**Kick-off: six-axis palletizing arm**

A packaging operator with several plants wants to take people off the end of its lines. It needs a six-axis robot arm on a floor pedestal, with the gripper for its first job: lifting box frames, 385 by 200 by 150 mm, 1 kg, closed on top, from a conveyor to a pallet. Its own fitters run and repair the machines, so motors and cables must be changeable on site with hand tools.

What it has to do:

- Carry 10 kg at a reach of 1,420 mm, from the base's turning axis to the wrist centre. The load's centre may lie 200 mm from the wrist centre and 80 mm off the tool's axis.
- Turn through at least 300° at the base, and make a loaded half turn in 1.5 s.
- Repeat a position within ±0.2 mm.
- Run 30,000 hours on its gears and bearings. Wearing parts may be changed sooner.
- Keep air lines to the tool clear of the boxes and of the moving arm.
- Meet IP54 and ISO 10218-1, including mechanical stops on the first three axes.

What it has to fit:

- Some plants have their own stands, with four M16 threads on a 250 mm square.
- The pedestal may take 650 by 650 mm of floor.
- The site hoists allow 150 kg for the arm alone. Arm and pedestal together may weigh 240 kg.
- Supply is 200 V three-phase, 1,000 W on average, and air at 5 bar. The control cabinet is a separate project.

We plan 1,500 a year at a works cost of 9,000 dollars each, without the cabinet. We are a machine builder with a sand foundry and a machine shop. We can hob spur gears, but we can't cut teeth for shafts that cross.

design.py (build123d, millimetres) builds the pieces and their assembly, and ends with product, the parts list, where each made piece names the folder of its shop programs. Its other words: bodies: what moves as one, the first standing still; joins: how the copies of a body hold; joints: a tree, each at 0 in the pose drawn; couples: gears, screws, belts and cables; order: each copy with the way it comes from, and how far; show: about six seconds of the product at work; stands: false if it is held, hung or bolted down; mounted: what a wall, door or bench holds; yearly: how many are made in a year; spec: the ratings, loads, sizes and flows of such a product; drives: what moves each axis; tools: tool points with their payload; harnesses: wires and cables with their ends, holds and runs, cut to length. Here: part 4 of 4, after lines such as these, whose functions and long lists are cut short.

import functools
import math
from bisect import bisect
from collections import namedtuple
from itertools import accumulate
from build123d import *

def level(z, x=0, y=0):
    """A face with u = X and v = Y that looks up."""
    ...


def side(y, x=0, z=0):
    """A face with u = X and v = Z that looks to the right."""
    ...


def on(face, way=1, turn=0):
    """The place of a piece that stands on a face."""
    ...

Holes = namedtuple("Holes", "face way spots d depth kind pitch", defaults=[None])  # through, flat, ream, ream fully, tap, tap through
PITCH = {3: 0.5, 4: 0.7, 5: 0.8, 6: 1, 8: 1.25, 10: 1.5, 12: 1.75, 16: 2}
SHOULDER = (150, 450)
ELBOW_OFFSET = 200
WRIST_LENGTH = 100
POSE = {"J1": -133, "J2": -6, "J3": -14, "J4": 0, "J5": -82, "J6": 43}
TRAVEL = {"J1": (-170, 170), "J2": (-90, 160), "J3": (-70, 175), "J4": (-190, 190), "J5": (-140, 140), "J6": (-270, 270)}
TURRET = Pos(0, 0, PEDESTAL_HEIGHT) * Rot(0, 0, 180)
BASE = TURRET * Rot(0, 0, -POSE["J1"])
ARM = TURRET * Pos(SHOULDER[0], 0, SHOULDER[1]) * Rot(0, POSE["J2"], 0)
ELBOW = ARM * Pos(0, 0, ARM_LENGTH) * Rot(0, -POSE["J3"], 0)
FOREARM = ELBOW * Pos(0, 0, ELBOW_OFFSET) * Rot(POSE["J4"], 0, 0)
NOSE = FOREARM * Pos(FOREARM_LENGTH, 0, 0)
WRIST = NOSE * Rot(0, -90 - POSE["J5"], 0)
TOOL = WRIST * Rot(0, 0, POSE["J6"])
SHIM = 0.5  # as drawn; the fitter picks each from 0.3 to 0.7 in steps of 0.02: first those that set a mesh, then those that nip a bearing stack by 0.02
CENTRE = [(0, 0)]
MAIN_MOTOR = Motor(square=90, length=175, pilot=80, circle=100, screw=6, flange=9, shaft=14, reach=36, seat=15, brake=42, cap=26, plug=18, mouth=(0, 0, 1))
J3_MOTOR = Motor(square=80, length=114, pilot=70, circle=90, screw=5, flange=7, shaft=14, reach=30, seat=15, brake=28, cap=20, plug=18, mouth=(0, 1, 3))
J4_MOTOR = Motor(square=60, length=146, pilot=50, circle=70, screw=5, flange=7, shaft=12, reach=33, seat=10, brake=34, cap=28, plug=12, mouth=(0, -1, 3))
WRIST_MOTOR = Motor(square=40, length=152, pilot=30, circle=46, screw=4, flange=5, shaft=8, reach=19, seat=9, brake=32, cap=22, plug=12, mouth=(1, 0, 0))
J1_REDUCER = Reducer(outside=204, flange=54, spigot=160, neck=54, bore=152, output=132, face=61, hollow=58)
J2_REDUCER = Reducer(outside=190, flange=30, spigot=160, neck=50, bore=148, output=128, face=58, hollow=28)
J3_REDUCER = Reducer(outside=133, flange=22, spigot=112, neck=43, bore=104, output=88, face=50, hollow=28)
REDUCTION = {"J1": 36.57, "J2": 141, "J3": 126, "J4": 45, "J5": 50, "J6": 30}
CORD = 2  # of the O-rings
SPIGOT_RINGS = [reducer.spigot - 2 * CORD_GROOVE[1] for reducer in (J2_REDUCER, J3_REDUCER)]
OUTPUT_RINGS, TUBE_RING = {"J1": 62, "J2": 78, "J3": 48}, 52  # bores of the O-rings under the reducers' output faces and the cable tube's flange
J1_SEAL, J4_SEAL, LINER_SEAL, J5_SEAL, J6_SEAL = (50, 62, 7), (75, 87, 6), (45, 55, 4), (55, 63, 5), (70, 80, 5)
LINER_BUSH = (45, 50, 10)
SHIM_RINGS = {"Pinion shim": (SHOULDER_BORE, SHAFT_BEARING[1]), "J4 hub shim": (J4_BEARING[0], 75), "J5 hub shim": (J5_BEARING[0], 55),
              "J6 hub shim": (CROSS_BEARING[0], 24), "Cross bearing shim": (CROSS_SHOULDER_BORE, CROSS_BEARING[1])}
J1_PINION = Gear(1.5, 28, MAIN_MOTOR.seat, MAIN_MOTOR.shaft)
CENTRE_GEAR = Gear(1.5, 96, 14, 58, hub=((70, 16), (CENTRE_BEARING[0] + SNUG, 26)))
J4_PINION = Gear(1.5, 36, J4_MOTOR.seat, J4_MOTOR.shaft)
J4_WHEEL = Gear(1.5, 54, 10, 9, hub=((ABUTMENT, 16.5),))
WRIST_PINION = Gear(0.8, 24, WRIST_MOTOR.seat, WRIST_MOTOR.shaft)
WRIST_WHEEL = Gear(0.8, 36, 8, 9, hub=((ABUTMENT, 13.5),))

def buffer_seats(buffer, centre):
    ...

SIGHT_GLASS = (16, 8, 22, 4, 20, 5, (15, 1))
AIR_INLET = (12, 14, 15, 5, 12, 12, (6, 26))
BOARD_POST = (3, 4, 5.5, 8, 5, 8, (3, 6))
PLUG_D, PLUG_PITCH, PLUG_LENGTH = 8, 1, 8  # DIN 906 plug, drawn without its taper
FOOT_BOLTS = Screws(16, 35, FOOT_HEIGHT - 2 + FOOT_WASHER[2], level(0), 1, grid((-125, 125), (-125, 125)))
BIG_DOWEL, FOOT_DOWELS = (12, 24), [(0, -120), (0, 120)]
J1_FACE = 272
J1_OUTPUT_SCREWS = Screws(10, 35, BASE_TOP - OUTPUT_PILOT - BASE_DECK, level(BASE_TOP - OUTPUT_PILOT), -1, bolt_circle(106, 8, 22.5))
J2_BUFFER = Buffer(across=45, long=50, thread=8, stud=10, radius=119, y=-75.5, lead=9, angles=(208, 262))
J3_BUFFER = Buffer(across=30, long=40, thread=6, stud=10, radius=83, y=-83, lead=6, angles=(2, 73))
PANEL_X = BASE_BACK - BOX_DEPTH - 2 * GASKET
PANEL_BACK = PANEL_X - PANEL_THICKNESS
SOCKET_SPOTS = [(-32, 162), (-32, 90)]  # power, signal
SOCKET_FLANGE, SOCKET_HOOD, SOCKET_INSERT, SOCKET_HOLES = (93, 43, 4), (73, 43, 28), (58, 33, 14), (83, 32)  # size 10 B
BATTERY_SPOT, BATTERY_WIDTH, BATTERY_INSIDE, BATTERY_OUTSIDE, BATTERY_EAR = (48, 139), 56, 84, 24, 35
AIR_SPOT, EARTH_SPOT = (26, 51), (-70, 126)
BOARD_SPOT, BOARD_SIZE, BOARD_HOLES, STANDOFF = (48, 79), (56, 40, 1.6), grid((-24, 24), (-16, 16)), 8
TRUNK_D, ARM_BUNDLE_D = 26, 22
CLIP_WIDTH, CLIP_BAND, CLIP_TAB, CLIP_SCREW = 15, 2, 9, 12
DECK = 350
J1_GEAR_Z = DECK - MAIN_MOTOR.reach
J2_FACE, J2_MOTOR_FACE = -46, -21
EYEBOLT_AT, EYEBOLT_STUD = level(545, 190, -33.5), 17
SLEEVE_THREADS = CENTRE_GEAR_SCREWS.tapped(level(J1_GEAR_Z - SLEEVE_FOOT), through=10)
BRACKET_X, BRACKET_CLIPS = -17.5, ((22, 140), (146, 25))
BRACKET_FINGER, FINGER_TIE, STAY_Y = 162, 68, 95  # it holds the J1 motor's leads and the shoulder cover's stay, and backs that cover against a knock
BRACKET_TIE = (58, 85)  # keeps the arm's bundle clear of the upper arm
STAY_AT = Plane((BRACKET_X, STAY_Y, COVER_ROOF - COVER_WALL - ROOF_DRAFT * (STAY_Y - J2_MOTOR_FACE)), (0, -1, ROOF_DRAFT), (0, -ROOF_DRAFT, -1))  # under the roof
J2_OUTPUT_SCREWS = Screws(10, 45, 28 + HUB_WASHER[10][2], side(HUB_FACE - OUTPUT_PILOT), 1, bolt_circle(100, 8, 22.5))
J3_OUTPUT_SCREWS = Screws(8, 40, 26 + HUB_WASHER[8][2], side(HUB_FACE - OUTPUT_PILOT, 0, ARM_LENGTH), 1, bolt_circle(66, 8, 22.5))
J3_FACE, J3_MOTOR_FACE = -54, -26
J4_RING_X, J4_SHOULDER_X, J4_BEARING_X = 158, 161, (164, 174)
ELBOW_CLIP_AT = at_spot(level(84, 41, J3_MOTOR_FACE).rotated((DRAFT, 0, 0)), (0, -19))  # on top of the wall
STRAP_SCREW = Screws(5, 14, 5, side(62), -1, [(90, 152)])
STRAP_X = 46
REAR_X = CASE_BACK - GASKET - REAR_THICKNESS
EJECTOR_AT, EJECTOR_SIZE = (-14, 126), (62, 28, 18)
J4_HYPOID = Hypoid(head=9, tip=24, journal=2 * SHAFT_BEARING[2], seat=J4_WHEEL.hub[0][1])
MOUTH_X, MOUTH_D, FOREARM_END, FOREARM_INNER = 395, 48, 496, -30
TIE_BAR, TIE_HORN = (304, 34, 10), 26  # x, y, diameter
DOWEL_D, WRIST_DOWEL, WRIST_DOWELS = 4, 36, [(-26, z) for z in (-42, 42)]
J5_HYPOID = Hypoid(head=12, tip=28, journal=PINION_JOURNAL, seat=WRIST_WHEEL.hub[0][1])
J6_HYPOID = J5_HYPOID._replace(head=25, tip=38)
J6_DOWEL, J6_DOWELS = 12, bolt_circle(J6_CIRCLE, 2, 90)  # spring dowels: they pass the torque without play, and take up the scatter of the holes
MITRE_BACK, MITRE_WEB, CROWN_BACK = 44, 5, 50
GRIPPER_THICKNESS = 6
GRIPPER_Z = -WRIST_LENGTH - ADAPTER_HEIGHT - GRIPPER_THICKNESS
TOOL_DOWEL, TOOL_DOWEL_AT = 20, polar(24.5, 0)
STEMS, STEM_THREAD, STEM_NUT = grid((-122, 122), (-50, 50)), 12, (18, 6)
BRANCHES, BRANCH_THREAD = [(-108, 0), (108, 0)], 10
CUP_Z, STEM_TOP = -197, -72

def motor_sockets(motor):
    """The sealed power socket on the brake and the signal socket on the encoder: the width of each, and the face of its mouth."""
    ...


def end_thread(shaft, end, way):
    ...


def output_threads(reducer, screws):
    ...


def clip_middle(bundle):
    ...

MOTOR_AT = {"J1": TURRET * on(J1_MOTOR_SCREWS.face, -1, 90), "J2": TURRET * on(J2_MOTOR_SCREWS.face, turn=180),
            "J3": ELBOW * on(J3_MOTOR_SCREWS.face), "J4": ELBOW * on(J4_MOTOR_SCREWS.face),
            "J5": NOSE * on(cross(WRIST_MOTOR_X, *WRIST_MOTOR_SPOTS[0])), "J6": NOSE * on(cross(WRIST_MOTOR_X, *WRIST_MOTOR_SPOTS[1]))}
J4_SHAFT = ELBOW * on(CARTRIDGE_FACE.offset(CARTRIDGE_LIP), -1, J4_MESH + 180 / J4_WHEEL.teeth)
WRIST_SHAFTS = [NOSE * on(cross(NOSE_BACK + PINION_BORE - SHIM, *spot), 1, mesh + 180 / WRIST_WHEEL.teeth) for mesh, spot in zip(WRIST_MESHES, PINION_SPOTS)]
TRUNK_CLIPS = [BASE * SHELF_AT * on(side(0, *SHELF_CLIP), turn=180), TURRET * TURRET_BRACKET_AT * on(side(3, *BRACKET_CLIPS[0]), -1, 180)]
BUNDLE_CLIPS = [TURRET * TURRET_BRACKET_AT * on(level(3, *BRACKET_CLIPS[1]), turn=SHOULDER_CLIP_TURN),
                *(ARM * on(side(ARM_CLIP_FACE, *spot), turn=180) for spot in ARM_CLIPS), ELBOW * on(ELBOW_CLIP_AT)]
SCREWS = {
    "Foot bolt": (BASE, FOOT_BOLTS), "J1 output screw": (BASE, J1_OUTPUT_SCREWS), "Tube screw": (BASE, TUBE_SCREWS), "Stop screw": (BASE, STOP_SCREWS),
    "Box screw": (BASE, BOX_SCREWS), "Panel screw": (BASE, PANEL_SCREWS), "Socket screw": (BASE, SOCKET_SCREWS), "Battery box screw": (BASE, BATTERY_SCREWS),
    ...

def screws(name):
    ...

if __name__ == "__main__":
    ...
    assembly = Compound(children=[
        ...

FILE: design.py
        *screws("Cover roof screw"),  # Cover roof screw
    ])


# ---- The product

YELLOW, DARK = "#d9be1e paint", "#33383a paint"
IRON, DUCTILE_IRON, CAST_ALUMINIUM, STAINLESS = "cast iron", "ductile iron", "aluminium A356", "stainless steel 304"
GEAR_STEEL, PLATE_STEEL, SHEET_STEEL = "case-hardening steel 16MnCr5", "mild steel S235", "steel DC01"
SHEET_ALUMINIUM, BAR_ALUMINIUM, SHAFT_STEEL, RUBBER = "aluminium 5052-H32", "aluminium 6061-T6", "alloy steel 42CrMo4", "rubber NBR"
# The upper arm and the elbow housing are heat-treated to A356-T6 (ASTM B26), with a yield strength of 165 MPa at least
MADE = {
    "Floor plate": (PLATE_STEEL, "light grey paint"), "Column": (PLATE_STEEL, DARK), "Rib": (PLATE_STEEL, DARK), "Top plate": (PLATE_STEEL, DARK),
    "Base": (IRON, DARK), "Stop post": (SHAFT_STEEL, "blackened steel"), "Cable tube": ("steel C45", "blackened steel"), "Connector box": (CAST_ALUMINIUM, DARK),
    "Connector plate": (PLATE_STEEL, "zinc steel"), "Battery board": ("FR4", "green plastic"), "Cable shelf": (SHEET_STEEL, "zinc steel"),
    "Turret": (DUCTILE_IRON, YELLOW), "Centre gear": (GEAR_STEEL, "steel"), "J1 pinion": (GEAR_STEEL, "steel"), "Turret bracket": (SHEET_STEEL, "zinc steel"),
    "Shoulder cover": ("ABS", "#d9be1e plastic"), "Upper arm": (CAST_ALUMINIUM, YELLOW), "Elbow housing": (CAST_ALUMINIUM, YELLOW),
    "Elbow cover": ("ABS", "#d9be1e plastic"), "Rear plate": (SHEET_STEEL, "zinc steel"), "Cable liner": ("steel C45", "blackened steel"),
    "Motor guard": (SHEET_STEEL, YELLOW), "Cable stay": (PLATE_STEEL, "black paint"), "J4 pinion housing": (CAST_ALUMINIUM, YELLOW),
    "J4 pinion cartridge": ("steel C45", "steel"), "J4 gear cover": (CAST_ALUMINIUM, YELLOW), "J4 pinion": (GEAR_STEEL, "steel"), "J4 wheel": (GEAR_STEEL, "steel"),
    "J4 spindle": (SHAFT_STEEL, YELLOW), "Forearm": (CAST_ALUMINIUM, YELLOW), "Forearm cover": (SHEET_ALUMINIUM, YELLOW),
    "Motor plate": (BAR_ALUMINIUM, YELLOW), "Wrist pinion": (GEAR_STEEL, "steel"), "Wrist wheel": (GEAR_STEEL, "steel"),
    "Outer spacer": ("steel C45", "steel"), "Inner spacer": ("steel C45", "steel"), "Wrist housing": (CAST_ALUMINIUM, YELLOW),
    "Wrist gear cover": (SHEET_ALUMINIUM, YELLOW), "Wrist body": (CAST_ALUMINIUM, YELLOW), "Wrist cover": (STAINLESS, YELLOW),
    "Cross shaft": (SHAFT_STEEL, "steel"), "J6 retainer": (BAR_ALUMINIUM, YELLOW), "Tool flange": (SHAFT_STEEL, "blackened steel"),
    "Gripper adapter": (BAR_ALUMINIUM, "black paint"), "Gripper plate": (BAR_ALUMINIUM, "aluminium"),
    "Cross outer spacer": ("steel C45", "steel"), "Cross spacer": ("steel C45", "steel"), "Keeper plate": ("structural steel S355", "steel"),
    "J5 sleeve": ("bearing steel 100Cr6", "steel"), **{f"{name} gasket": (RUBBER, "black rubber") for name in ("Box", "Rear", "Liner", "Wrist")},
    "J4 keeper": ("structural steel S355", "steel"), "J4 retainer": (BAR_ALUMINIUM, "aluminium"), "J5 retainer": (BAR_ALUMINIUM, "aluminium"),
    "Hatch": (SHEET_ALUMINIUM, YELLOW), "Cover stay": (SHEET_STEEL, "zinc steel"),
    **{f"{name} shim": (STAINLESS, "steel") for name in ("Cartridge", "J4 ring", "J5 ring", "J6 ring", "Mitre")}}
COUNT = {
    "Rib": 4, "Foot washer": 4, "Lock washer": 3, "Standoff": 4, "Arm cap": 3, "Wrist dowel": 2, "Outer spacer": 2, "Inner spacer": 2, "Wrist pinion": 2,
    "Wrist wheel": 2, "Wrist pinion washer": 2, "Wrist wheel washer": 2, "Suction stem": 4, "Suction cup": 4, "Upper stem nut": 4, "Lower stem nut": 4, "Hose branch": 2,
    "J2 buffer": 2, "J3 buffer": 2, "Foot dowel": 2, "J6 dowel": 2, "J2 output washer": len(J2_OUTPUT_SCREWS.spots), "J3 output washer": len(J3_OUTPUT_SCREWS.spots),
    "Wrist motor O-ring": 2, **{f"{joint} {part}": 2 for joint in ("J1", "J2", "J3") for part in ("cycloid disc", "main bearing")},
    **{name: len(pattern.spots) for name, (_, pattern) in SCREWS.items()}}
MOTORS = {"J1": ("Main motor", 1, MAIN_MOTOR), "J2": ("Main motor", 2, MAIN_MOTOR), "J3": ("J3 motor", 1, J3_MOTOR), "J4": ("J4 motor", 1, J4_MOTOR),
          "J5": ("Wrist motor", 1, WRIST_MOTOR), "J6": ("Wrist motor", 2, WRIST_MOTOR)}
FRONT, BACK, LEFT, RIGHT, UP, DOWN = (1, 0, 0), (-1, 0, 0), (0, 1, 0), (0, -1, 0), (0, 0, 1), (0, 0, -1)


def point(frame, at=(0, 0, 0)):
    return [round(c, 3) for c in (frame * Pos(*at)).position]


def heading(frame, way):
    return [round(c, 7) for c in (frame * Pos(*way)).position - frame.position]


def each(*names):
    """The copies of these pieces; a name with a number is one copy."""
    return [copy for name in names for copy in ([name] if name[-1].isdigit() else [f"{name}-{k + 1}" for k in range(COUNT.get(name, 1))])]


def numbered(name, *numbers):
    return [f"{name}-{k}" for k in numbers]


def motor_part(joint, part):
    return f"{MOTORS[joint][0]} {part}-{MOTORS[joint][1]}"


def housed(*joints):
    """What stands still in these joints' motors."""
    return [motor_part(joint, part) for joint in joints for part in ("stator", "brake", "encoder")]


def rings(name, which, *numbers):
    return [f"{name} bearing {ring} ring-{k}" for k in numbers for ring in which.split()]


def threads(holes):
    return [{"male": False, "d": holes.d, "pitch": PITCH[holes.d], "from": list(holes.face.from_local_coords(spot)),
             "to": list(holes.face.from_local_coords((*spot, -holes.way * holes.depth)))} for spot in holes.spots]


def stud(d, pitch, length, start=0):
    return [{"male": True, "d": d, "pitch": pitch, "from": [0, 0, start], "to": [0, 0, start - length]}]


def bought(name, grams, finish="steel", material="steel", **more):
    return {"bought": name, "grams": grams, "finish": finish, "material": material, **more}


def motor_pieces(name, motor, rating, brake, grams):
    unit = f"AC servo motor 200 V {rating}, 5000 rpm at most, with 24 V brake of {brake} N m and absolute encoder, IP67"
    return {f"{name} stator": bought(unit, 0.55 * grams, "black paint"), f"{name} brake": bought(unit, 0.2 * grams, "black paint"),
            f"{name} rotor": bought(unit, 0.2 * grams, threads=threads(end_thread(motor.shaft, motor.reach, 1))),
            f"{name} encoder": bought(unit, 0.05 * grams, "#c0303a plastic", "PBT-GF30"), f"{name} O-ring": {"bought": f"ORING {motor.pilot + CORD}x{CORD}"}}


def reducer_pieces(joint, reducer, pattern, rating, grams, input_grams, **more):
    unit = f"cycloidal reducer {REDUCTION[joint]}:1, {rating}, with main bearings, output seal and input gear"
    return {f"{joint} reducer case": bought(unit, 0.36 * grams, "blackened steel"), f"{joint} cycloid disc": bought(unit, 0.07 * grams),
            f"{joint} reducer carrier": bought(unit, 0.42 * grams, threads=threads(output_threads(reducer, pattern))),
            f"{joint} main bearing": bought(unit, 0.04 * grams), f"{joint} input gear": bought(unit, input_grams, **more),
            f"{joint} output seal": bought(unit, reducer.output / 5, "black rubber", RUBBER)}


def hypoid_pieces(joint, pinion, grams):
    """Bought as lapped pairs, as the shop has no hypoid generator"""
    unit = f"high-ratio hypoid reducer set {REDUCTION[joint]}:1 for {joint}, hardened and lapped"
    return {f"{joint} hypoid pinion": bought(unit, grams[0], threads=threads(end_thread(WRIST_WHEEL.bore, -pinion.journal - pinion.seat, -1))),
            f"{joint} ring gear": bought(unit, grams[1])}


def bearing_pieces(name, unit, grams):
    return {f"{name} bearing inner ring": bought(unit, 0.35 * grams), f"{name} bearing outer ring": bought(unit, 0.65 * grams)}


def wide_washer(d):
    return bought(f"wide washer ISO 7093 M{d}", round(d ** 3 / 80, 1))


def lip_seal(size, grams):
    return bought("radial shaft seal {} x {} x {} NBR".format(*size), grams, "black rubber", RUBBER)


PIECES = {
    **{name: {"folder": name.lower().replace(" ", "_"), "material": material, "finish": finish} for name, (material, finish) in MADE.items()},
    **{name: {"bought": f"{'ISO7380' if s.button else 'ISO4762'} M{s.d}x{s.length}", "finish": "zinc steel" if s is FOOT_BOLTS else "blackened steel"}
       for name, (_, s) in SCREWS.items()},
    **motor_pieces("Main motor", MAIN_MOTOR, "1.2 kW, 3.8 N m", 6, 4600), **motor_pieces("J3 motor", J3_MOTOR, "0.75 kW, 2.0 N m", 2.5, 2700),
    **motor_pieces("J4 motor", J4_MOTOR, "0.4 kW, 1.2 N m", 1.3, 1700), **motor_pieces("Wrist motor", WRIST_MOTOR, "0.2 kW, 0.64 N m", 0.8, 900),
    **reducer_pieces("J1", J1_REDUCER, J1_OUTPUT_SCREWS, "hollow, 410 N m", 11000, 650, threads=threads(SLEEVE_THREADS)),
    **reducer_pieces("J2", J2_REDUCER, J2_OUTPUT_SCREWS, "412 N m", 9300, 150), **reducer_pieces("J3", J3_REDUCER, J3_OUTPUT_SCREWS, "245 N m", 3800, 150),
    **hypoid_pieces("J4", J4_HYPOID, (55, 320)), **hypoid_pieces("J5", J5_HYPOID, (95, 295)), **hypoid_pieces("J6", J6_HYPOID, (100, 150)),
    # The angular-contact bearings are matched pairs, back to back, that have their preload once their rings are clamped.
    # A 7301 B (C 10.6 kN, C0 5 kN) sees 0.7 kN at the allowed load and 2.4 kN at the peak: 35,000 h at half speed.
    **bearing_pieces("Centre", "ball bearing 6813 C3, 65 x 85 x 10", 125), **bearing_pieces("J4", "angular-contact ball bearing 71814, 70 x 90 x 10", 135),
    **bearing_pieces("J5", "angular-contact ball bearing 71810, 50 x 65 x 7", 50), **bearing_pieces("J6", "crossed-roller bearing RB6013, 60 x 90 x 13", 300),
    **bearing_pieces("Shaft", "angular-contact ball bearing 7301 B, 12 x 37 x 12", 60), **bearing_pieces("Cross", "angular-contact ball bearing 71804, 20 x 32 x 7", 18),
    **{name: bought(f"precision shim ring {bore} x {outside} x {SHIM}", round((outside ** 2 - bore ** 2) / 320, 1)) for name, (bore, outside) in SHIM_RINGS.items()},
    "Liner bush": bought("wrapped plain bush {} x {} x {}, PTFE-lined".format(*LINER_BUSH), 27),
    "J1 seal": lip_seal(J1_SEAL, 14), "J4 seal": lip_seal(J4_SEAL, 24), "Liner seal": lip_seal(LINER_SEAL, 5), "J5 seal": lip_seal(J5_SEAL, 12),
    "J6 seal": lip_seal(J6_SEAL, 11), "V-ring seal": bought("V-ring axial shaft seal VA-45 NBR", 4, "black rubber", RUBBER),
    "J2 end cap": bought("sealing end cap 75 x 7", 22, "black rubber", RUBBER), "J3 end cap": bought("sealing end cap 45 x 7", 8, "black rubber", RUBBER),
    **{f"{joint} output O-ring": {"bought": f"ORING {bore}x{CORD}"} for joint, bore in OUTPUT_RINGS.items()}, "Tube O-ring": {"bought": f"ORING {TUBE_RING}x{CORD}"},
    "Large spigot O-ring": {"bought": f"ORING {SPIGOT_RINGS[0]:g}x{CORD}"}, "Small spigot O-ring": {"bought": f"ORING {SPIGOT_RINGS[1]:g}x{CORD}"},
    "Mitre gear": bought("hardened mitre gear, module 2, 40 teeth, bore 10, lapped with its mate to 0.03 backlash", 200),
    "Flange gear": bought("hardened mitre gear, module 2, 40 teeth, bore 46, lapped with its mate to 0.03 backlash", 210),
    **{f"{name} washer": wide_washer(SCREWS[f"{name} screw"][1].d)
       for name in ("J1 pinion", "J4 pinion", "J4 wheel", "Wrist pinion", "Wrist wheel", "Blanking")},
    **{f"{name} washer": {"bought": "ISO7089 M{}".format(SCREWS[f"{name} screw"][1].d), "finish": "blackened steel"} for name in ("J2 output", "J3 output")},
    "Lock washer": bought("serrated lock washer DIN 6798 M4", 0.2, "zinc steel"),
    "Foot washer": {"bought": "ISO7089 M16"}, "Clip screw": {"bought": f"ISO4762 M5x{CLIP_SCREW}", "finish": "blackened steel"}, "Clip nut": {"bought": "ISO7040 M5"},
    "Grease plug": bought("taper screw plug DIN 906 M8x1", 2.5, "blackened steel", threads=stud(PLUG_D, PLUG_PITCH, PLUG_LENGTH)),
    "Wrist dowel": {"bought": f"ISO2338 {DOWEL_D}x{WRIST_DOWEL}"}, "Tool dowel": {"bought": f"ISO2338 {DOWEL_D}x{TOOL_DOWEL}"},
    "J6 dowel": bought(f"slotted spring pin ISO 8752 {DOWEL_D} x {J6_DOWEL}", 0.7), "Foot dowel": {"bought": "ISO2338 {}x{}".format(*BIG_DOWEL)},
    "Stop dowel": bought("hardened dowel pin ISO 8734 {} x {}".format(*BIG_DOWEL), 21),
    "Upper stem nut": {"bought": "ISO4035 M12x1"}, "Lower stem nut": {"bought": "ISO4035 M12x1"},
    "Power socket": bought("heavy-duty bulkhead socket 10 B with one locking lever, 42 poles, 250 V 10 A", 190, "grey paint", "aluminium"),
    "Signal socket": bought("heavy-duty bulkhead socket 10 B with one locking lever, 42 gold poles, coded", 190, "grey paint", "aluminium"),
    "Battery box": bought("panel battery box with lid and 4 alkaline C cells, 6 V", 340, "black plastic", "ABS"),
    "Air inlet": bought("push-in bulkhead union for 6 mm hose, M12x1", 20, "nickel", "brass", threads=stud(AIR_INLET[0], 1, AIR_INLET[1])),
    "Standoff": bought("hexagon spacer M3 x 8, male and female", 2, "brass", "brass",
                       threads=stud(3, PITCH[3], BOARD_POST[1]) + threads(Holes(level(STANDOFF), 1, CENTRE, *BOARD_POST[-1], "flat"))),
    # It lifts the arm alone, unbolted from the pedestal: 130 kg, against a rating of 230 kg in line and 170 kg at 45 degrees
    "Eyebolt": bought("eyebolt DIN 580 M10", 110, "zinc steel", threads=stud(10, PITCH[10], EYEBOLT_STUD)),
    # At full speed and load, J2 brings 360 J to its buffer and J3 125 J
    **{f"{joint} buffer": bought(f"polyurethane stop buffer {b.across} x {b.long} with steel cap and M{b.thread} stud, {joules} J over {0.4 * b.long:g} mm", grams, "black rubber",
                                 threads=stud(b.thread, PITCH[b.thread], b.stud)) for joint, b, joules, grams in (("J2", J2_BUFFER, 395, 165), ("J3", J3_BUFFER, 135, 65))},
    "Arm cap": bought("blanking cap for a 32 mm hole", 3, "black plastic", "TPE"), "Elbow cap": bought("grey blanking cap for a 32 mm hole", 3, "light grey plastic", "TPE"),
    "Cable boot": bought(f"rubber cable boot on a steel flange, for {TRUNK_D} mm", 25, "black rubber", RUBBER),
    "Boot flange": bought(f"rubber cable boot on a steel flange, for {TRUNK_D} mm", 36, "zinc steel"),
    "Sight glass": bought("oil sight glass M16x1.5", 12, "grey plastic", "aluminium", threads=stud(SIGHT_GLASS[0], 1.5, SIGHT_GLASS[1])),
    "Ejector": bought("vacuum ejector with 24 V 1 W valve and vacuum switch", 70, "light grey plastic", "PBT-GF30"),
    "Hose bush": bought("rubber lead-through bush for a 48 mm hole", 9, "black rubber", RUBBER),
    "Lead bush": bought("rubber lead-through bush for a 16 mm hole", 2, "black rubber", RUBBER),
    "Tube bush": bought("rubber lead-through bush for a 44 mm hole", 8, "black rubber", RUBBER),
    "Hose grommet": bought("rubber grommet 30 x 9", 6, "black rubber", RUBBER),
    "Suction stem": bought("suction cup 60 mm on a sprung stem M12x1", 60, "nickel", "brass", threads=stud(STEM_THREAD, 1, 54, 98)),
    "Suction cup": bought("suction cup 60 mm on a sprung stem M12x1", 12, "black rubber", RUBBER),
    "Hose branch": bought("push-in bulkhead Y for 4 mm hose, M10x1", 14, "nickel", "brass", threads=stud(BRANCH_THREAD, 1, GRIPPER_THICKNESS)),
    "Trunk clip": bought(f"rubber-lined cable clip DIN 3016, {TRUNK_D} mm", 14, "zinc steel"),
    "Arm clip": bought(f"rubber-lined cable clip DIN 3016, {ARM_BUNDLE_D} mm", 12, "zinc steel"),
    "Box frame": bought("box frame 385 x 200 x 150, the load", 1000, "black plastic", "acrylic", prop=True)}

BODIES = {
    "base": each("Base", "J1 reducer carrier", "J1 cycloid disc"),
    "turret": each("Turret", "J1 reducer case", "J1 main bearing", "J1 seal", *rings("Centre", "outer", 2), *housed("J1", "J2"), "Main motor O-ring-1",
                   "Main motor O-ring-2", "Large spigot O-ring-1", "Large spigot O-ring-2", "J2 reducer case", "J2 main bearing", "Eyebolt", "Turret bracket",
                   "Shoulder cover", "J2 buffer", *numbered("Grease plug", 1, 2, 3, 4, 11), "Trunk clip-2", "Arm clip-1", "Clip screw-2",
                   "Clip screw-3", "Clip nut-2", "Clip nut-3", "J1 case screw", "J1 motor screw", "J2 case screw", "J2 motor screw", "Bracket screw",
                   "Cover front screw", "Cover rim screw", "J1 output seal", "J2 output seal", "Cable boot", "Boot flange", "Boot screw", "Cover stay",
                   "Stay screw", "Cover roof screw"),

    "centre gear": each("Centre gear", "J1 input gear", "Centre gear screw", *rings("Centre", "inner", 1, 2)),
    "J1 rotor": each("Main motor rotor-1", "J1 pinion", "J1 pinion washer", "J1 pinion screw"),
    "J2 rotor": each("Main motor rotor-2", "J2 input gear", "J2 input screw"),
    "upper arm": each("Upper arm", "J2 reducer carrier", "J2 cycloid disc", "J3 reducer carrier", "J3 cycloid disc", "Arm cap", "Arm clip-2", "Arm clip-3",
                      "Clip screw-4", "Clip screw-5", "J2 output screw", "J3 output screw", "J2 end cap", "J3 end cap", "J2 output O-ring", "J3 output O-ring",
                      "J2 output washer", "J3 output washer"),
    "elbow": each("Elbow housing", "J3 reducer case", "J3 main bearing", "Small spigot O-ring", *housed("J3", "J4"), "J3 motor O-ring", "Elbow cover", "Arm clip-4",
                  "Clip screw-6", "Sight glass", "Elbow cap", *numbered("Grease plug", 5, 6, 7, 8), "J3 buffer", "Rear plate", "Cable liner", "Ejector",
                  "Motor guard", "Cable stay", "J4 pinion housing", "J4 pinion cartridge", "J4 gear cover", *rings("J4", "outer", 1, 2), *rings("Shaft", "outer", 1, 2),
                  "J4 seal", "J3 case screw", "J3 motor screw", "Guard screw", "Strap screw", "Elbow cover screw", "Rear plate screw", "Liner screw", "Ejector screw",
                  "J4 cover screw", "J4 motor screw", "J4 motor O-ring", "Rear gasket", "Liner gasket", "Lead bush", "J3 output seal", "J4 retainer", "J4 retainer screw",
                  "Cartridge shim", "Pinion shim-1", "J4 keeper", "Cartridge screw", "Blanking washer", "Blanking screw"),
    "J3 rotor": each("J3 motor rotor", "J3 input gear", "J3 input screw"),
    "J4 rotor": each("J4 motor rotor", "J4 pinion", "J4 pinion washer", "J4 pinion screw"),
    "J4 shaft": each("J4 hypoid pinion", "J4 wheel", "J4 wheel washer", "J4 wheel screw", *rings("Shaft", "inner", 1, 2)),
    "forearm": each("Forearm", "J4 spindle", "J4 ring gear", *rings("J4", "inner", 1, 2), "Liner seal", "Hose bush", "Forearm cover", "Motor plate", "Wrist dowel",
                    *housed("J5", "J6"), "Outer spacer", *rings("Shaft", "outer", 3, 4, 5, 6), "Wrist housing", "Wrist gear cover", *rings("J5", "outer", 1, 2), "J5 seal",
                    "Spindle screw", "J4 ring screw", "Forearm cover screw", "Wrist inner screw", "Wrist outer screw", "Wrist motor screw", "Keeper screw",
                    "Keeper plate", "Wrist gear cover screw", "Wrist gasket", "Wrist motor O-ring", *numbered("Grease plug", 9, 10), "J4 ring shim", "J4 hub shim",
                    "Liner bush", "Hatch", "Hatch screw", "Motor plate screw", *numbered("Pinion shim", 2, 3, 4, 5), "J5 retainer", "J5 retainer screw"),
    **{f"{joint} rotor": [f"Wrist {part}-{k}" for part in ("motor rotor", "pinion", "pinion washer", "pinion screw")] for k, joint in ((1, "J5"), (2, "J6"))},
    **{f"{joint} shaft": [f"{joint} hypoid pinion-1", f"Inner spacer-{k}", *(f"Wrist {part}-{k}" for part in ("wheel", "wheel washer", "wheel screw")),
                          *rings("Shaft", "inner", 2 * k + 1, 2 * k + 2)] for k, joint in ((1, "J5"), (2, "J6"))},
    "wrist": each("Wrist body", "Wrist cover", "J5 ring gear", *rings("J5", "inner", 1, 2), *rings("Cross", "outer", 1, 2), *rings("J6", "outer", 1), "J6 retainer",
                  "J6 seal", "J5 sleeve", "J5 ring screw", "Retainer screw", "Wrist side screw", "Wrist top screw", "J5 ring shim", "J5 hub shim", "Cross outer spacer",
                  "Cross bearing shim"),
    "cross shaft": each("Cross shaft", "Mitre gear", "J6 ring gear", *rings("Cross", "inner", 1, 2), "Cross spacer", "Mitre screw", "J6 ring screw", "J6 dowel",
                        "Mitre shim", "J6 ring shim", "J6 hub shim"),
    "flange": each("Tool flange", "Flange gear", *rings("J6", "inner", 1), "Flange gear screw", "Tool dowel", "Gripper adapter", "Gripper plate", "Hose grommet",
                   "Tool screw", "Suction stem", "Suction cup", "Upper stem nut", "Lower stem nut", "Hose branch", "V-ring seal", "Box frame")}

# bearing, its number, what it is pressed on, and what it is pressed into unless it floats
BEARING_SEATS = [
    ("Centre", 1, "J1 input gear", "J1 reducer carrier"), ("Centre", 2, "Centre gear"), ("J6", 1, "Tool flange", "Wrist body"),
    *(("J4", k, "J4 spindle", "Elbow housing") for k in (1, 2)), *(("J5", k, "Wrist body", "Wrist housing") for k in (1, 2)),
    *(("Shaft", k, "J4 hypoid pinion", "J4 pinion cartridge") for k in (1, 2)), *(("Shaft", k, "J5 hypoid pinion", "Wrist housing") for k in (3, 4)),
    *(("Shaft", k, "J6 hypoid pinion", "Wrist housing") for k in (5, 6)), *(("Cross", k, "Cross shaft", "Wrist body") for k in (1, 2))]
# The lip seals are drawn as fitted, without their oversize
PRESSED = [("J1 seal", "Turret"), ("J4 seal", "J4 retainer"), ("Liner seal", "J4 spindle"), ("J5 seal", "J5 retainer"), ("J6 seal", "J6 retainer"),
           ("Liner bush", "J4 spindle"), ("Arm cap", "Upper arm"), ("Elbow cap", "Elbow housing"), ("Hose bush", "Forearm"),
           ("Hose grommet", "Gripper plate"), ("Wrist dowel", "Wrist housing"), ("Tool dowel", "Tool flange"), ("J2 end cap", "Upper arm"), ("J3 end cap", "Upper arm"),
           ("J5 sleeve", "Wrist body"), ("V-ring seal", "Tool flange"), ("Lead bush", "Elbow housing"), ("Foot dowel", "Top plate"), ("Stop dowel", "Base"),
           ("J6 dowel", "Cross shaft"), ("J6 dowel", "J6 ring gear"), ("Tube bush", "Cable tube")]
# The cap screws are of class 12.9. Every screw goes in with a locking and sealing coat on its thread. The faces that locate gears or bearings (J4 pinion
# housing and its cover, motor plate), the retainers' rims and the wrist cover, with the corner behind its bend, close on liquid gasket. Neither is drawn
JOINS = [
    # MAG fillet welds
    ["Column-1", "Floor plate-1", "weld"], ["Top plate-1", "Column-1", "weld"],
    *([rib, other, "weld"] for rib in each("Rib") for other in each("Column", "Floor plate", "Top plate")),
    *([ring, f"{seat}-1", "press"] for name, k, *seats in BEARING_SEATS for ring, seat in zip(rings(name, "inner outer", k), seats)),
    *([copy, f"{seat}-1", "press"] for name, seat in PRESSED for copy in each(name))]


def hinge(name, fixed, moves, frame, axis=UP):
    limits = {"range": [end - POSE[name] for end in TRAVEL[name]]} if name in TRAVEL else {}
    return {"name": name, "type": "hinge", "on": fixed, "moves": moves, "at": point(frame), "axis": heading(frame, axis), **limits}


JOINTS = [
    hinge("J1", "base", "turret", TURRET * Pos(0, 0, J1_FACE)), hinge("J2", "turret", "upper arm", ARM * Pos(0, J2_FACE, 0), LEFT),
    hinge("J3", "upper arm", "elbow", ELBOW * Pos(0, J3_FACE, 0), RIGHT), hinge("J4", "elbow", "forearm", FOREARM * Pos(J4_RING_X, 0, 0), FRONT),
    # These are the limits with tool lines through the wrist; without, J5 turns 190 and J6 360 degrees each way.
    # With this gripper on, the program keeps J5 within 85 degrees, so that the stems and their hoses pass the forearm at any J6.
    hinge("J5", "forearm", "wrist", NOSE, RIGHT), hinge("J6", "wrist", "flange", WRIST * Pos(0, 0, -WRIST_LENGTH)),
    hinge("centre gear", "turret", "centre gear", TURRET * Pos(0, 0, J1_GEAR_Z)), hinge("cross shaft", "wrist", "cross shaft", WRIST * on(side(-MITRE_BACK))),
    *(hinge(f"{joint} shaft", link, f"{joint} shaft", place) for joint, link, place in zip(("J4", "J5", "J6"), ("elbow", "forearm", "forearm"), [J4_SHAFT, *WRIST_SHAFTS])),
    *(hinge(f"{joint} rotor", link, f"{joint} rotor", MOTOR_AT[joint]) for joint, link in zip(MOTORS, ("turret", "turret", "elbow", "elbow", "forearm", "forearm")))]


def couple(follows, drive, ratio, follower, driver, **more):
    return {"follows": follows, "drive": drive, "ratio": ratio, "between": each(follower, driver), **more}


COUPLES = [
    couple("centre gear", "J1", -REDUCTION["J1"], "J1 input gear", "J1 reducer carrier", unit=True),
    couple("J1 rotor", "centre gear", CENTRE_GEAR.teeth / J1_PINION.teeth, "J1 pinion", "Centre gear"),
    couple("J2 rotor", "J2", -REDUCTION["J2"], "J2 input gear", "J2 reducer carrier", unit=True),
    couple("J3 rotor", "J3", -REDUCTION["J3"], "J3 input gear", "J3 reducer carrier", unit=True),
    couple("J4 shaft", "J4", REDUCTION["J4"], "J4 hypoid pinion", "J4 ring gear", unit=True),
    couple("J4 rotor", "J4 shaft", J4_WHEEL.teeth / J4_PINION.teeth, "J4 pinion", "J4 wheel"),
    couple("J5 shaft", "J5", REDUCTION["J5"], "J5 hypoid pinion", "J5 ring gear", unit=True),
    couple("J5 rotor", "J5 shaft", -WRIST_WHEEL.teeth / WRIST_PINION.teeth, "Wrist pinion-1", "Wrist wheel-1"),
    couple("cross shaft", "J6", 1, "Mitre gear", "Flange gear"),
    couple("J6 shaft", "cross shaft", REDUCTION["J6"], "J6 hypoid pinion", "J6 ring gear", unit=True),
    couple("J6 rotor", "J6 shaft", -WRIST_WHEEL.teeth / WRIST_PINION.teeth, "Wrist pinion-2", "Wrist wheel-2")]

# Motor torque x ratio x efficiency (cycloidal 0.8, hypoid 0.7), and no more than gears and bearings bear: rated and peak N m, degrees a second.
RATINGS = {"J1": (370, 980, 210), "J2": (412, 1020, 190), "J3": (200, 600, 210), "J4": (40, 70, 400), "J5": (33, 55, 400), "J6": (14, 25, 600)}
DRIVES = [{"joint": joint, "by": [motor_part(joint, "stator"), motor_part(joint, "rotor")], "rated": rated, "peak": peak, "speed": speed, "brake": True,
           **({"with": "J5"} if joint == "J6" else {})} for joint, (rated, peak, speed) in RATINGS.items()]


def first(*names):
    return {"put": each(*names)}


def put(frame, way, travel, *steps):
    """Steps that all come from one side. A step is a piece, a group, or a list of copies that go in together."""
    return [{"put": [step] if step[0] == "@" else each(*([step] if isinstance(step, str) else step)), "from": heading(frame, way), "travel": travel} for step in steps]


def group(name, *steps):
    return {"group": name, "steps": list(steps)}


def motor(joint):
    return [*housed(joint), motor_part(joint, "rotor")]


def reducer(joint):
    return [f"{joint} {part}" for part in ("reducer case", "reducer carrier", "cycloid disc", "main bearing", "output seal")]


def bearing(name, number):
    return rings(name, "inner outer", number)


ORDER = [
    first("Floor plate"), *put(BASE, UP, 340, "Column", "Rib", "Top plate", "Foot dowel"),
    # Both centre bearings are pressed on by their inner rings. A split collar under the input gear's flange then presses the lower outer ring into the carrier.
    group("centre gear", first("J1 input gear"), *put(TURRET, UP, 80, "Centre gear", "Centre gear screw", bearing("Centre", 2)), *put(TURRET, DOWN, 30, bearing("Centre", 1))),
    group("J1 reducer", first(*reducer("J1")), *put(TURRET, UP, 80, "Large spigot O-ring-1", "@centre gear")),
    group("base", first("Base"), *put(BASE, UP, 100, "Stop dowel", "Stop post", "Stop screw", "J1 output O-ring"), *put(BASE, LEFT, 30, "Grease plug-12")),
    group("waist", first("Turret"), *put(TURRET, DOWN, 120, "@J1 reducer", "J1 case screw", "@base"), *put(TURRET, UP, 220, "J1 seal"),
          *put(BASE, DOWN, 380, "J1 output screw", "Tube O-ring", "Cable tube", "Tube screw", "Tube bush")),
    *put(BASE, UP, 80, "@waist"),
    *({"put": [washer], "path": [[0, 0, 40], heading(BASE, spot)]} for washer, spot in zip(each("Foot washer"), FOOT_BOLTS.spots)), *put(BASE, UP, 60, "Foot bolt"),
    *(step for copy, seat in zip(each("J2 buffer"), buffer_seats(J2_BUFFER, SHOULDER)) for step in put(TURRET * on(seat), UP, 200, copy)),
    group("J1 motor", first(*motor("J1")), *put(TURRET, DOWN, 60, "Main motor O-ring-1", "J1 pinion", "J1 pinion washer", "J1 pinion screw")),
    group("turret bracket", first("Turret bracket"), *put(TURRET, BACK, 40, "Cover stay"), *put(TURRET, FRONT, 50, "Stay screw")),
    *put(TURRET, UP, 250, "@J1 motor", "J1 motor screw", "Eyebolt", "Grease plug-11", ["Cable boot", "Boot flange"], "Boot screw"),
    {"put": ["@turret bracket"], "path": [heading(TURRET, (-5, 0, 0)), [0, 0, 250]]}, *put(TURRET, UP, 250, "Bracket screw"),
    group("J2 reducer", first(*reducer("J2")), *put(TURRET, LEFT, 30, "Large spigot O-ring-2")),
    *put(TURRET, RIGHT, 150, "@J2 reducer", "J2 case screw"),
    group("J2 motor", first(*motor("J2")), *put(TURRET, RIGHT, 100, "Main motor O-ring-2", "J2 input gear", "J2 input screw")),
    *put(TURRET, LEFT, 250, "@J2 motor", "J2 motor screw", numbered("Grease plug", 1, 2, 3, 4)),
    group("upper arm", first("Upper arm"), *put(ARM, LEFT, 40, "Arm cap", "J2 output O-ring", "J3 output O-ring")),
    *put(ARM, RIGHT, 120, "@upper arm", "J2 output washer", "J2 output screw"),
    group("J3 reducer", first(*reducer("J3")), *put(ELBOW, LEFT, 30, "Small spigot O-ring")),
    group("J3 motor", first(*motor("J3")), *put(ELBOW, RIGHT, 100, "J3 motor O-ring", "J3 input gear", "J3 input screw")),
    group("elbow", first("Elbow housing"), *put(ELBOW, FRONT, 60, bearing("J4", 1), bearing("J4", 2), "J4 retainer", "J4 retainer screw", "J4 seal"),
          *put(ELBOW, BACK, 130, "Lead bush"),
          *(step for copy, seat in zip(each("J3 buffer"), buffer_seats(J3_BUFFER, CENTRE[0])) for step in put(ELBOW * on(seat), UP, 130, copy)),
          *put(ELBOW, RIGHT, 80, "@J3 reducer", "J3 case screw"),
          *put(ELBOW, LEFT, 200, "@J3 motor", "J3 motor screw", "Sight glass", "Elbow cap", numbered("Grease plug", 5, 6, 7, 8), "Blanking washer", "Blanking screw")),
    *put(ELBOW, LEFT, 60, "@elbow"), *put(ARM, RIGHT, 80, "J3 output washer", "J3 output screw", "J2 end cap", "J3 end cap"),
    group("spindle", first("J4 spindle"), *put(FOREARM, FRONT, 30, "Liner bush", "Liner seal")),
    group("forearm", first("Forearm"), *put(FOREARM, BACK, 70, "@spindle", "Spindle screw"), *put(FOREARM, FRONT, 130, "Hose bush")),
    *put(FOREARM, FRONT, 70, "@forearm"), *put(FOREARM, BACK, 130, "J4 hub shim", "J4 ring shim", "J4 ring gear", "J4 ring screw"),
    group("J4 cartridge", first("J4 pinion cartridge"), *put(ELBOW, RIGHT, 40, bearing("Shaft", 1), bearing("Shaft", 2)), *put(ELBOW, LEFT, 70, "J4 hypoid pinion")),
    group("J4 drive", first("J4 pinion housing"), *put(ELBOW, LEFT, 70, "J4 motor O-ring", motor("J4")), *put(ELBOW, LEFT, 170, "J4 motor screw"),
          *put(ELBOW, RIGHT, 70, "Cartridge shim", "@J4 cartridge", "Pinion shim-1", "J4 keeper", "Cartridge screw", "J4 wheel", "J4 wheel washer", "J4 wheel screw",
               "J4 pinion", "J4 pinion washer", "J4 pinion screw")),
    *put(ELBOW, RIGHT, 220, "@J4 drive", "J4 gear cover", "J4 cover screw"),
    *put(ELBOW, BACK, 170, "Rear gasket", "Rear plate", "Liner gasket", "Cable liner", "Liner screw", "Rear plate screw", "Ejector", "Ejector screw"),
    *put(ELBOW, LEFT, 130, "Cable stay", "Strap screw"),
    group("cross shaft", first("Cross shaft"), *put(WRIST, LEFT, 30, "Mitre shim", "Mitre gear", "Mitre screw")),
    group("J6 retainer", first("J6 retainer"), *put(WRIST, DOWN, 30, "J6 seal")),
    group("flange", first("Tool flange"), *put(WRIST, UP, 70, "@J6 retainer", bearing("J6", 1), "Flange gear", "Flange gear screw", "V-ring seal")),
    group("wrist body", first("Wrist body"), *put(WRIST, RIGHT, 60, bearing("Cross", 1)),
          {"put": ["@cross shaft"], "path": [heading(WRIST, (0, 62, 0)), heading(WRIST, (0, 60, 80))]},
          *put(WRIST, RIGHT, 60, "Cross spacer", "Cross outer spacer", bearing("Cross", 2), "J5 sleeve"),
          *put(WRIST, DOWN, 70, "@flange", "Retainer screw"), *put(WRIST, UP, 110, "Wrist cover", "Wrist top screw"), *put(WRIST, LEFT, 110, "Wrist side screw")),
    *(group(f"{joint} shaft", first(f"{joint} hypoid pinion"),
            *put(NOSE, BACK, 110, bearing("Shaft", 2 * k + 1), f"Inner spacer-{k}", f"Outer spacer-{k}", bearing("Shaft", 2 * k + 2))) for k, joint in ((1, "J5"), (2, "J6"))),
    group("wrist motors", first("Motor plate"), *put(NOSE, BACK, 180, "Wrist motor O-ring", motor("J5"), motor("J6"), "Wrist motor screw"),
          *put(NOSE, FRONT, 40, "Wrist pinion", "Wrist pinion washer", "Wrist pinion screw")),
    group("wrist", first("Wrist housing"), *put(NOSE, LEFT, 60, bearing("J5", 2), bearing("J5", 1), "J5 retainer", "J5 retainer screw", "J5 seal", "@wrist body"),
          *put(NOSE, RIGHT, 60, "J5 hub shim", "Cross bearing shim", "J5 ring shim", "J5 ring gear", "J5 ring screw"),
          *put(NOSE, BACK, 140, numbered("Pinion shim", 2, 3), "@J5 shaft", "@J6 shaft", numbered("Pinion shim", 4, 5), "Keeper plate", "Keeper screw", "Wrist wheel",
               "Wrist wheel washer", "Wrist wheel screw", "Wrist dowel", "@wrist motors"), *put(NOSE, BACK, 200, "Motor plate screw"),
          *put(NOSE, RIGHT, 60, "J6 hub shim", "J6 ring shim", "J6 ring gear", "J6 dowel", "J6 ring screw", "Wrist gasket", "Wrist gear cover", "Wrist gear cover screw"),
          *put(NOSE, UP, 20, "Grease plug-9"), *put(NOSE, DOWN, 20, "Grease plug-10")),
    *put(NOSE, FRONT, 180, "@wrist"), *put(NOSE, FRONT, 50, "Wrist inner screw"), *put(NOSE, BACK, 60, "Wrist outer screw"),
    # The harness goes in through the open box. Its earth lug and first clip are closed on the plate outside the base, and the other clips from there upward.
    *put(BASE, BACK, 140, "Box gasket-1", "Connector box", "Box screw", "Box gasket-2"),
    group("connector plate", first("Connector plate"),
          *put(BASE, BACK, 110, "Power socket", "Signal socket", "Socket screw", "Battery box", "Battery box screw", "Air inlet"),
          *put(BASE, FRONT, 130, "Standoff", "Battery board", "Board screw", "Cable shelf", "Lock washer", "Earth screw", "Shelf screw"),
          *put(BASE, UP, 130, "Trunk clip-1", "Clip screw-1"), *put(BASE, DOWN, 40, "Clip nut-1")),
    *put(BASE, BACK, 140, "@connector plate", "Panel screw"),
    *put(TURRET, FRONT, 40, "Trunk clip-2", "Clip screw-2"), *put(TURRET, BACK, 20, "Clip nut-2"),
    *put(TURRET, UP, 50, "Arm clip-1", "Clip screw-3"), *put(TURRET, DOWN, 20, "Clip nut-3"),
    *put(ARM, RIGHT, 60, numbered("Arm clip", 2, 3), numbered("Clip screw", 4, 5)),
    *put(ELBOW * on(ELBOW_CLIP_AT), BACK, 130, "Arm clip-4"), *put(ELBOW * on(ELBOW_CLIP_AT), UP, 25, "Clip screw-6"),
    *put(TURRET, LEFT, 220, "Shoulder cover", "Cover front screw", "Cover rim screw"), *put(TURRET * on(STAY_AT), DOWN, 30, "Cover roof screw"),
    *put(ELBOW, LEFT, 140, "Elbow cover", "Elbow cover screw", "Motor guard", "Guard screw", "Forearm cover", "Forearm cover screw"), *put(FOREARM, DOWN, 40, "Hatch", "Hatch screw"),
    *(group(f"stem {k}", first(f"Suction stem-{k}", f"Suction cup-{k}"), *put(TOOL, UP, 70, f"Lower stem nut-{k}")) for k in (1, 2, 3, 4)),
    group("gripper", first("Gripper plate"), *put(TOOL, DOWN, 70, "Hose grommet", *(f"@stem {k}" for k in (1, 2, 3, 4))), *put(TOOL, UP, 70, "Upper stem nut", "Hose branch")),
    *put(TOOL, DOWN, 110, "Tool dowel", "Gripper adapter", "@gripper", "Tool screw", "Box frame")]


# ---- Wiring. The cabinet holds the six servo amplifiers, the brake relay and the two-channel stop circuit, which cuts both.
# Motors:   200 V three-phase from each amplifier, 6.5 A (J1, J2), 4 A (J3), 2.6 A (J4), 1.7 A (J5, J6); power socket 1 to 36.
# Earth:    the frame on the power socket's own earth contact, which makes first and breaks last; each motor on its plug's sixth, the M12's PE contact.
# Brakes:   24 V from the brake relay, 0.2 to 0.5 A each, on a pair in the motor's cable.
# Encoders: 5 V 0.1 A and a serial pair from each amplifier, signal socket 1 to 30; on the third pair 6 V 0.1 mA from the battery board while the power is off.
# Ejector:  24 V 0.1 A, the valve's output and the vacuum switch's input, signal socket 31 to 35; air at 5 bar from the inlet.
# Screens:  each goes to its unit's frame at the plug's last wired pin, and to the cabinet's earth bar by every fifth pin of the signal socket.
# plug, cores, diameter, the motor's and the brake's amps
MAIN_LINE, WRIST_LINE = ("M12 power 6", "4x1.25+2x0.25", 8.2, 6.5, 0.5), ("push-pull 6", "6x0.25", 5.4, 1.7, 0.2)
MOTOR_LINES = {"J1": MAIN_LINE, "J2": MAIN_LINE, "J3": ("M12 power 6", "4x0.75+2x0.25", 7, 4, 0.4), "J4": ("push-pull 6", "6x0.34", 5.8, 2.6, 0.3),
               "J5": WRIST_LINE, "J6": WRIST_LINE}
SIGNALS = {**{f"{joint} encoder": [f"{joint} {net}" for net in ("+5V", "return", "data+", "data-", "screen")] for joint in MOTORS},
           "valve": ["+24V", "valve return", "valve", "vacuum", "valve screen"]}
CONTACT_X, CONTACT_PITCH, EARTH_CONTACT = PANEL_BACK + SOCKET_INSERT[2], 4.5, (-22, 0)
WRIST_BUNDLE_D = 15


def end(copy, by, frame, at, out, **more):
    return {"on": copy, "by": by, "at": point(frame, at), "out": heading(frame, out), **more}


def hold(frame, at, along, **how):
    return {**how, "at": point(frame, at), "along": heading(frame, along)}


def led(frame, *points):
    return [point(frame, at) for at in points]


def sleeved(*via, colour="black"):
    return {"via": list(via), "cover": f"{colour} sleeve"}


def socket_end(copy, spot, pins, rows, **named):
    places = {str(k + 1): (CONTACT_PITCH * (k // rows - 3), CONTACT_PITCH * (k % rows - (rows - 1) / 2)) for k in range(pins)}
    contacts = {pin: point(BASE, (CONTACT_X, spot[0] + u, spot[1] + v)) for pin, (u, v) in {**places, **named}.items()}
    return end(copy, "solder", BASE, (CONTACT_X, *spot), FRONT, pins=contacts, after="Socket screw-1")


def motor_ends(joint):
    frame, plugs = MOTOR_AT[joint], (("motor", "brake", MOTOR_LINES[joint][0]), ("encoder", "encoder", "M8 8"))
    return {f"{joint} {name}": end(motor_part(joint, part), plug, frame, mouth.origin, mouth.z_dir, row=heading(frame, mouth.x_dir), keyed="marked with its axis")
            for (name, part, plug), (_, mouth) in zip(plugs, motor_sockets(MOTORS[joint][2]))}


def motor_cable(k, joint):
    _, cores, d, amps, brake = MOTOR_LINES[joint]
    lines = [*((f"{joint} {phase}", colour, amps) for phase, colour in zip("UVW", ("red", "white", "black"))),
             (f"{joint} brake+", "yellow", brake), (f"{joint} brake-", "blue", brake), ("PE", "green-yellow", 0)]
    return {"kind": f"{cores} robot cable 600 V", "d": d, "from": "power", "to": f"{joint} motor",
            "cores": [[net, str(6 * k + pin), str(pin), colour, load] for pin, (net, colour, load) in enumerate(lines, 1)]}


def backup_nets(k):
    return [f"BAT{k + 1}", "0V"] * (k < len(MOTORS))


def signal_cable(k, to):
    """Twisted pairs under one screen. The jacket ends in the connector box."""
    *nets, screen = SIGNALS[to]
    lines = [*zip(nets + backup_nets(k), ("brown", "blue", "white", "black", "orange", "grey")), (screen, "clear")]
    return {"kind": f"{len(lines) - 1}x0.14 screened robot cable", "from": "jackets", "to": to,
            "cores": [[net, str(7 * k + pin), str(pin), colour, 0.1] for pin, (net, colour) in enumerate(lines, 1)]}


def tails(k, to):
    """That cable's cores and its screen's drain wire, from the jacket's end to the signal socket and the battery board."""
    pins = {**{net: f"signal.{5 * k + pin}" for pin, net in enumerate(SIGNALS[to], 1)}, **{net: f"backup.{2 * k + pin}" for pin, net in enumerate(backup_nets(k), 1)}}
    return [[net, pins[net], f"jackets.{pin}", f"0.14 mm2 {colour}", amps] for net, pin, _, colour, amps in signal_cable(k, to)["cores"]]


def hose(d, start, finish, colour="blue"):
    return {"kind": f"{colour} PU hose", "d": d, "from": start, "to": finish}


def branch_port(k, y):
    return (BRANCHES[k][0], math.copysign(5, y), GRIPPER_Z + GRIPPER_THICKNESS + 24)


ARM_HARNESS = {
    "name": "Arm", "after": "Box gasket-2",
    "ends": {
        "power": socket_end("Power socket-1", SOCKET_SPOTS[0], 36, 6, PE=EARTH_CONTACT), "signal": socket_end("Signal socket-1", SOCKET_SPOTS[1], 35, 5),
        "air": end("Air inlet-1", "fitting", BASE, (PANEL_BACK + AIR_INLET[1], *AIR_SPOT), FRONT, after="Air inlet-1"),
        "earth": end("Earth screw-1", "ring M4", BASE, (PANEL_X, *EARTH_SPOT), UP, row=heading(BASE, FRONT), after="Earth screw-1"),
        "backup": {"board": "Battery board-1", "ref": "J2", "after": "Board screw-1"},
        "jackets": hold(BASE, (-125, -3, 86), FRONT, by="strip"),
        **{name: plug for joint in MOTORS for name, plug in motor_ends(joint).items()},
        "valve": end("Ejector-1", "M8 5", ELBOW, (REAR_X - 9, 17, 120), LEFT, row=heading(ELBOW, FRONT)),
        "ejector": end("Ejector-1", "fitting", ELBOW, (REAR_X - 9, 17, 133), LEFT),
        **{f"vacuum {k}": end("Ejector-1", "fitting", ELBOW, (REAR_X - EJECTOR_SIZE[2], -8 * k, 118), BACK) for k in (1, 2)},
        **{f"branch {k}": end(f"Hose branch-{k}", "fitting", TOOL, (*spot, GRIPPER_Z), DOWN) for k, spot in enumerate(BRANCHES, 1)}},
    "holds": {
        **{name: hold(place, clip_middle(TRUNK_D), LEFT, by=f"Trunk clip-{k}", after=f"Clip screw-{k}") for k, (name, place) in enumerate(zip(("base", "turret"), TRUNK_CLIPS), 1)},
        **{name: hold(place, clip_middle(ARM_BUNDLE_D), LEFT, by=f"Arm clip-{k}", after=f"Clip screw-{k + 2}")
           for k, (name, place) in enumerate(zip(("shoulder", "arm foot", "arm head", "elbow"), BUNDLE_CLIPS), 1)},
        "finger": hold(TURRET, (BRACKET_X - 6, FINGER_TIE, DECK + BRACKET_CLIPS[0][1]), DOWN, tie="Turret bracket-1"),
        "bracket": hold(TURRET, (BRACKET_X - ARM_BUNDLE_D / 2, -BRACKET_TIE[0], DECK + BRACKET_TIE[1]), DOWN, tie="Turret bracket-1"),
        "stay": hold(ELBOW, (STRAP_X - WRIST_BUNDLE_D / 2 - 0.5, 0, STRAP_SCREW.spots[0][1]), UP, tie="Cable stay-1"),
        "forearm": hold(FOREARM, (TIE_BAR[0] + TIE_HORN - 10, TIE_BAR[1] - (TIE_BAR[2] + WRIST_BUNDLE_D) / 2 + 0.5, 0), FRONT, tie="Forearm-1"),
        "tool": hold(TOOL, (0, 0, GRIPPER_Z + 1), DOWN, by="Hose grommet-1")},
    "runs": [
        ["power", 135, "base"], ["signal", 65, "jackets", 38, "base"], ["air", 105, "base"], ["earth", 62, "power"], ["backup", 80, "jackets"],
        ["base", 500, *led(BASE, (-22, 0, 80), (8, 0, 125), (0, 0, 200), (0, 0, 300)), "turret"],
        ["turret", 140, *led(TURRET, (-11, FINGER_TIE / 2, 545)), "finger"],
        ["finger", 180, *led(TURRET, (-24, 68, 420), (-55, 64, 385)), "J1 motor"], ["finger", 150, *led(TURRET, (-35, 70, 450), (-70, 70, 425)), "J1 encoder"],
        ["turret", 210, *led(TURRET, (30, 0, 530), (75, 10, 475)), "J2 motor"], ["turret", 215, *led(TURRET, (30, 10, 530), (85, 55, 475)), "J2 encoder"],
        sleeved("turret", 195, *led(TURRET, (-14, -30, 545)), "bracket", 142, *led(TURRET, (-31, -72, 388), (-28, -118, 367)), "shoulder"),
        sleeved("shoulder", 420, *led(TURRET, (55, -238, 355), (140, -232, 395), (152, -186, 470)), "arm foot"),
        sleeved("arm foot", 405, *led(ARM, (0, -158, 175), (0, -150, 260), (-10, -155, 370), (-21, -174, 435)), "arm head"),
        sleeved("arm head", 400, *led(ARM, (-68, -162, 600), (-52, -150, 685), (5, -130, 702)), "elbow", colour="white"),
        ["elbow", 100, *led(ELBOW, (54, -10, 80), (47, -19, 50)), "J3 motor"], ["elbow", 148, *led(ELBOW, (47, 0, 56), (50, 0, 15)), "J3 encoder"],
        ["elbow", 210, *led(ELBOW, (84, 14, 70), (130, -8, 72), (158, -20, 85)), "J4 motor"],
        ["elbow", 212, *led(ELBOW, (84, 19, 70), (130, 0, 69), (158, 15, 82)), "J4 encoder"],
        ["elbow", 210, *led(ELBOW, (55, 40, 80), (55, 80, 95)), "valve"], ["elbow", 150, *led(ELBOW, (56, 20, 90), (52, 42, 112)), "ejector"],
        sleeved("elbow", 90, *led(ELBOW, (46, -5, 108)), "stay"), ["vacuum 1", 47, "stay"], ["vacuum 2", 52, "stay"],
        ["stay", 384, *led(ELBOW, (80, 0, ELBOW_OFFSET), (200, 0, ELBOW_OFFSET)), "forearm"],
        ["forearm", 79, "J5 motor"], ["forearm", 68, "J5 encoder"], ["forearm", 79, "J6 motor"], ["forearm", 70, "J6 encoder"],
        {"via": ["forearm", 440, *led(FOREARM, (MOUTH_X, 6, 12), (500, 0, 32), (590, 0, 22), (632, 0, -25)), "tool"], "cover": "bonded"},
        *(["tool", 149, *led(TOOL, (x / 2, 0, GRIPPER_Z - 44)), f"branch {k}"] for k, (x, _) in enumerate(BRANCHES, 1))],
    "wires": [["PE", "power.PE", "earth.1", "1.5 mm2 green-yellow"], *(wire for k, to in enumerate(SIGNALS) for wire in tails(k, to))],
    "cables": [*(motor_cable(k, joint) for k, joint in enumerate(MOTORS)), *(signal_cable(k, to) for k, to in enumerate(SIGNALS)),
               hose(6, "air", "ejector", "white"), *(hose(4, f"vacuum {k}", f"branch {k}") for k in (1, 2))]}
HARNESSES = [
    ARM_HARNESS,
    {"name": "Battery", "after": "Board screw-1",
     "ends": {"cells": end("Battery box-1", "lead", BASE, (PANEL_X + 50, BATTERY_SPOT[0], BATTERY_SPOT[1] - BATTERY_WIDTH / 2), DOWN, row=heading(BASE, LEFT)),
              "board": {"board": "Battery board-1", "ref": "J1"}},
     "runs": [["cells", 50, "board"]], "wires": [["BAT", "cells.1", "board.1", "AWG24 red", 0.01], ["0V", "cells.2", "board.2", "AWG24 black", 0.01]]},
    *({"name": f"Cup hose {k + 1}", "after": "Tool screw-1",
       "ends": {"branch": end(f"Hose branch-{k // 2 + 1}", "fitting", TOOL, branch_port(k // 2, y), UP),
                "stem": end(f"Suction stem-{k + 1}", "fitting", TOOL, (x, y, STEM_TOP), UP)},
       "runs": [["branch", 84, "stem"]], "cables": [hose(4, "branch", "stem")]} for k, (x, y) in enumerate(STEMS))]


def reach_to(j1, j2, j3, j4=0, j6=0, tilt=0):
    return {"J1": j1, "J2": j2, "J3": j3, "J4": j4, "J5": j2 - j3 + tilt, "J6": j6}


product = {
    "name": "Six-axis palletizing robot arm, 10 kg, 1420 mm",
    "yearly": 1500,
    "pieces": PIECES,
    "bodies": BODIES,
    "joins": JOINS,
    "joints": JOINTS,
    "couples": COUPLES,
    "drives": DRIVES,
    "tools": [{"on": "Tool flange-1", "at": point(TOOL, (0, 0, -WRIST_LENGTH)), "payload_kg": 10}],
    "harnesses": HARNESSES,
    "order": ORDER,
    "show": [{"move": reach_to(40, 18, 8, j6=-40), "seconds": 1}, {"move": reach_to(40, 34, -8, j6=-40), "seconds": 0.8},
             {"move": reach_to(100, 0, 12, j4=35, j6=-70, tilt=20), "seconds": 1.2}, {"move": reach_to(180, 10, -6, j6=-90), "seconds": 1.2},
             {"move": reach_to(180, 20, -16, j6=-90), "seconds": 0.6}, {"move": reach_to(0, 0, 0), "seconds": 1.6}],
    "stands": False,
    "mounted": ["Floor plate-1"],
    # The arm's 130 kg, the pedestal's 78 kg as drawn, and 2 kg of gripper and load
    "spec": {"grams": 210000, "volts": 200, "watts": 1000, "ip": 54, "mates": [["Base-1", "holes 250"]],
             "flows": [{"of": "air", "bar": 0.8, "in": point(TOOL, (*spot, CUP_Z + 8)), "out": point(TOOL, (*spot, STEM_TOP - 3)), "bore": 2} for spot in STEMS]},
}
